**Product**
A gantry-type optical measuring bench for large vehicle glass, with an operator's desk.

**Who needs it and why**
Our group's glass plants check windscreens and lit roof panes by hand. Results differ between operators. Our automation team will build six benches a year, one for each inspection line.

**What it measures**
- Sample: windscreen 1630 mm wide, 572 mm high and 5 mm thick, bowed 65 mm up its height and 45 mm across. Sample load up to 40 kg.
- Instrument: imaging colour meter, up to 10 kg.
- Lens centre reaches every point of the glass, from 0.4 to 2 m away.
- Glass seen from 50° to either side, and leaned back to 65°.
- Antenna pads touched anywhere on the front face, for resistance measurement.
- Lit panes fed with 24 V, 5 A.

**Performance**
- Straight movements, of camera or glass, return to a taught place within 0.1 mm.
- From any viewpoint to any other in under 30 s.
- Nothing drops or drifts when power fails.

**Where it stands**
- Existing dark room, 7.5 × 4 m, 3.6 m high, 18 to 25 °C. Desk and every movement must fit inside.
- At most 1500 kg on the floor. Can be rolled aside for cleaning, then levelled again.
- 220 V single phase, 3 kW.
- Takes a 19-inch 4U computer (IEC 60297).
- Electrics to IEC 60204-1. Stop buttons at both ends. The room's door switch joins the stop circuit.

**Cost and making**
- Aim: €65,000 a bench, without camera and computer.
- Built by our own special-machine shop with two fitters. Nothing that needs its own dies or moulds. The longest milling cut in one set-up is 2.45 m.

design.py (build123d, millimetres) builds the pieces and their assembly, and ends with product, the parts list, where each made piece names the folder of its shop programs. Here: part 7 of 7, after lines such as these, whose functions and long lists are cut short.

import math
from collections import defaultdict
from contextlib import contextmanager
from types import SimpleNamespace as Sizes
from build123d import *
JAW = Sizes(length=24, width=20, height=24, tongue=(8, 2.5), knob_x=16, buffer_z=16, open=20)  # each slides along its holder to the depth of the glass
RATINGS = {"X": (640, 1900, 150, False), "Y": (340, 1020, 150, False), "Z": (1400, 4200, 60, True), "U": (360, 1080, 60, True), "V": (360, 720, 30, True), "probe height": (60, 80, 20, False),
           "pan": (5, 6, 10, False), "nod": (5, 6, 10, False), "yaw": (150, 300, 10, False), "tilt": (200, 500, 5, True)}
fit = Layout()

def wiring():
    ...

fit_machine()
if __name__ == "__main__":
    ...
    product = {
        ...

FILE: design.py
        # 220 V, 14 A: mains cord > isolator 32 A > breaker C20, 30 mA > filter 20 A, in 2.5 mm2. All mains terminals and plugs are IP20 and lie behind the screen.
        #   Always on: > control breaker C6 > computer and supply 1.
        #   Cut by a stop: > contactor 25 A > drive fuses > the two 750 W drives (10 A each, 1.5 mm2), the five other servo drives and supply 2 (6 A each).
        # 24 V, supply 1, 8.1 of 10 A > load fuses 1: colorimeter (4 A); through the terminals controller, safety relay and resistance meter (2 A), drive logic and four brakes (4 A), 20 sensors (1 A).
        # 24 V, supply 2, 9.4 of 10 A > load fuses 2: pan drive (3 A), nod drive (3 A), probe lift drive (2 A), relay board (6 A, switched by a controller output) > sample socket > two clips on the pane's bus bars.
        # Earth: cord > terminals > backplate, and through its toothed slot nuts the frame; > earth bar > a wire to each door and panel and to the deck. Bridge, column, yoke and cradle: the earth cores of their motor cables.
        # X and yaw: 750 W drives, 17 A peak. Y, Z and tilt: 400 W drives, 10 A peak. U and V: 200 W drives, 5.8 A peak.
        # Each servo has one hybrid cable for windings, encoder and the drive's brake output; the X and Y scale heads and the yaw and tilt angle heads have leads of their own to their drives.
        # Pan and nod: 2.2 A stepper drives, each with one 6 mm hybrid cable for motor, encoder, home and limit switches. Probe lift: a third such drive, set to 1 A, and one 4 mm hybrid cable. Other limit and reference sensors: a harness for each axis to the controller's inputs.
        # Colorimeter: a 24 V lead of 1.5 mm2 from load fuses 1, and Ethernet to the computer. Contact probe and gap sensor: a lead each to the probe's socket, and one cable to the resistance meter, which passes touch switch and gap on to the controller.
        # Four stop buttons, the pendant and the room's door switch (two channels each), and the reset button > safety relay > contactor coil and safe torque off: all ten drives and the sample are cut, and the brakes fall in.
        # The machine has no guard of its own: it stands in a dark room. With that door open it moves only slowly, and while the pendant's enabling switch is held.
        "cables": wiring(),
        "order": fit.steps,  # screws in the drives and on moving bodies get medium threadlocker, and the worm housings' joint faces liquid gasket; neither is listed
        "show": [{"move": {"tilt": 15, "jaw 1": JAW.open, "jaw 2": JAW.open, "jaw 3": JAW.open}, "seconds": 0.7},
                 {"move": {"jaw 1": 0, "jaw 2": 0, "jaw 3": 0}, "seconds": 0.4},
                 {"move": {"tilt": 0, "X": 700, "Y": -490, "Z": 300, "U": -500, "probe height": -280, "probe swivel": 90}, "seconds": 1.1},
                 {"move": {"Y": -800, "V": 344.5}, "seconds": 0.8},
                 {"move": {"Y": -1000, "Z": 550, "yaw": 25, "pan": 20, "nod": 8}, "seconds": 1.2},
                 {"move": {"X": -300, "Y": 200, "Z": 200, "yaw": -25, "tilt": 50, "pan": -15, "nod": -6, "V": 100}, "seconds": 1.4},
                 {"move": {name: 0 for name in (*RATINGS, "probe swivel")}, "seconds": 1.2}],
        # Each pair is aligned and screwed down, then its dowel holes are reamed through the first into the second.
        "tolerances": {"together": [["Yaw foot", "Deck"], ["Yoke plate", "Yaw table"], ["Yoke plate", "Drive upright"], ["Yoke plate", "Idle upright"],
                                    ["Bridge plate", "X carriage"], ["Column foot", "Y carriage"], ["Head plate", "Medium carriage"], ["Saddle", "Medium carriage"]]},
        "spec": {"grams": 1150000, "volts": 220, "watts": 3000},  # the mass is an estimate: 1100 kg, with 50 kg for desk and pane
    }
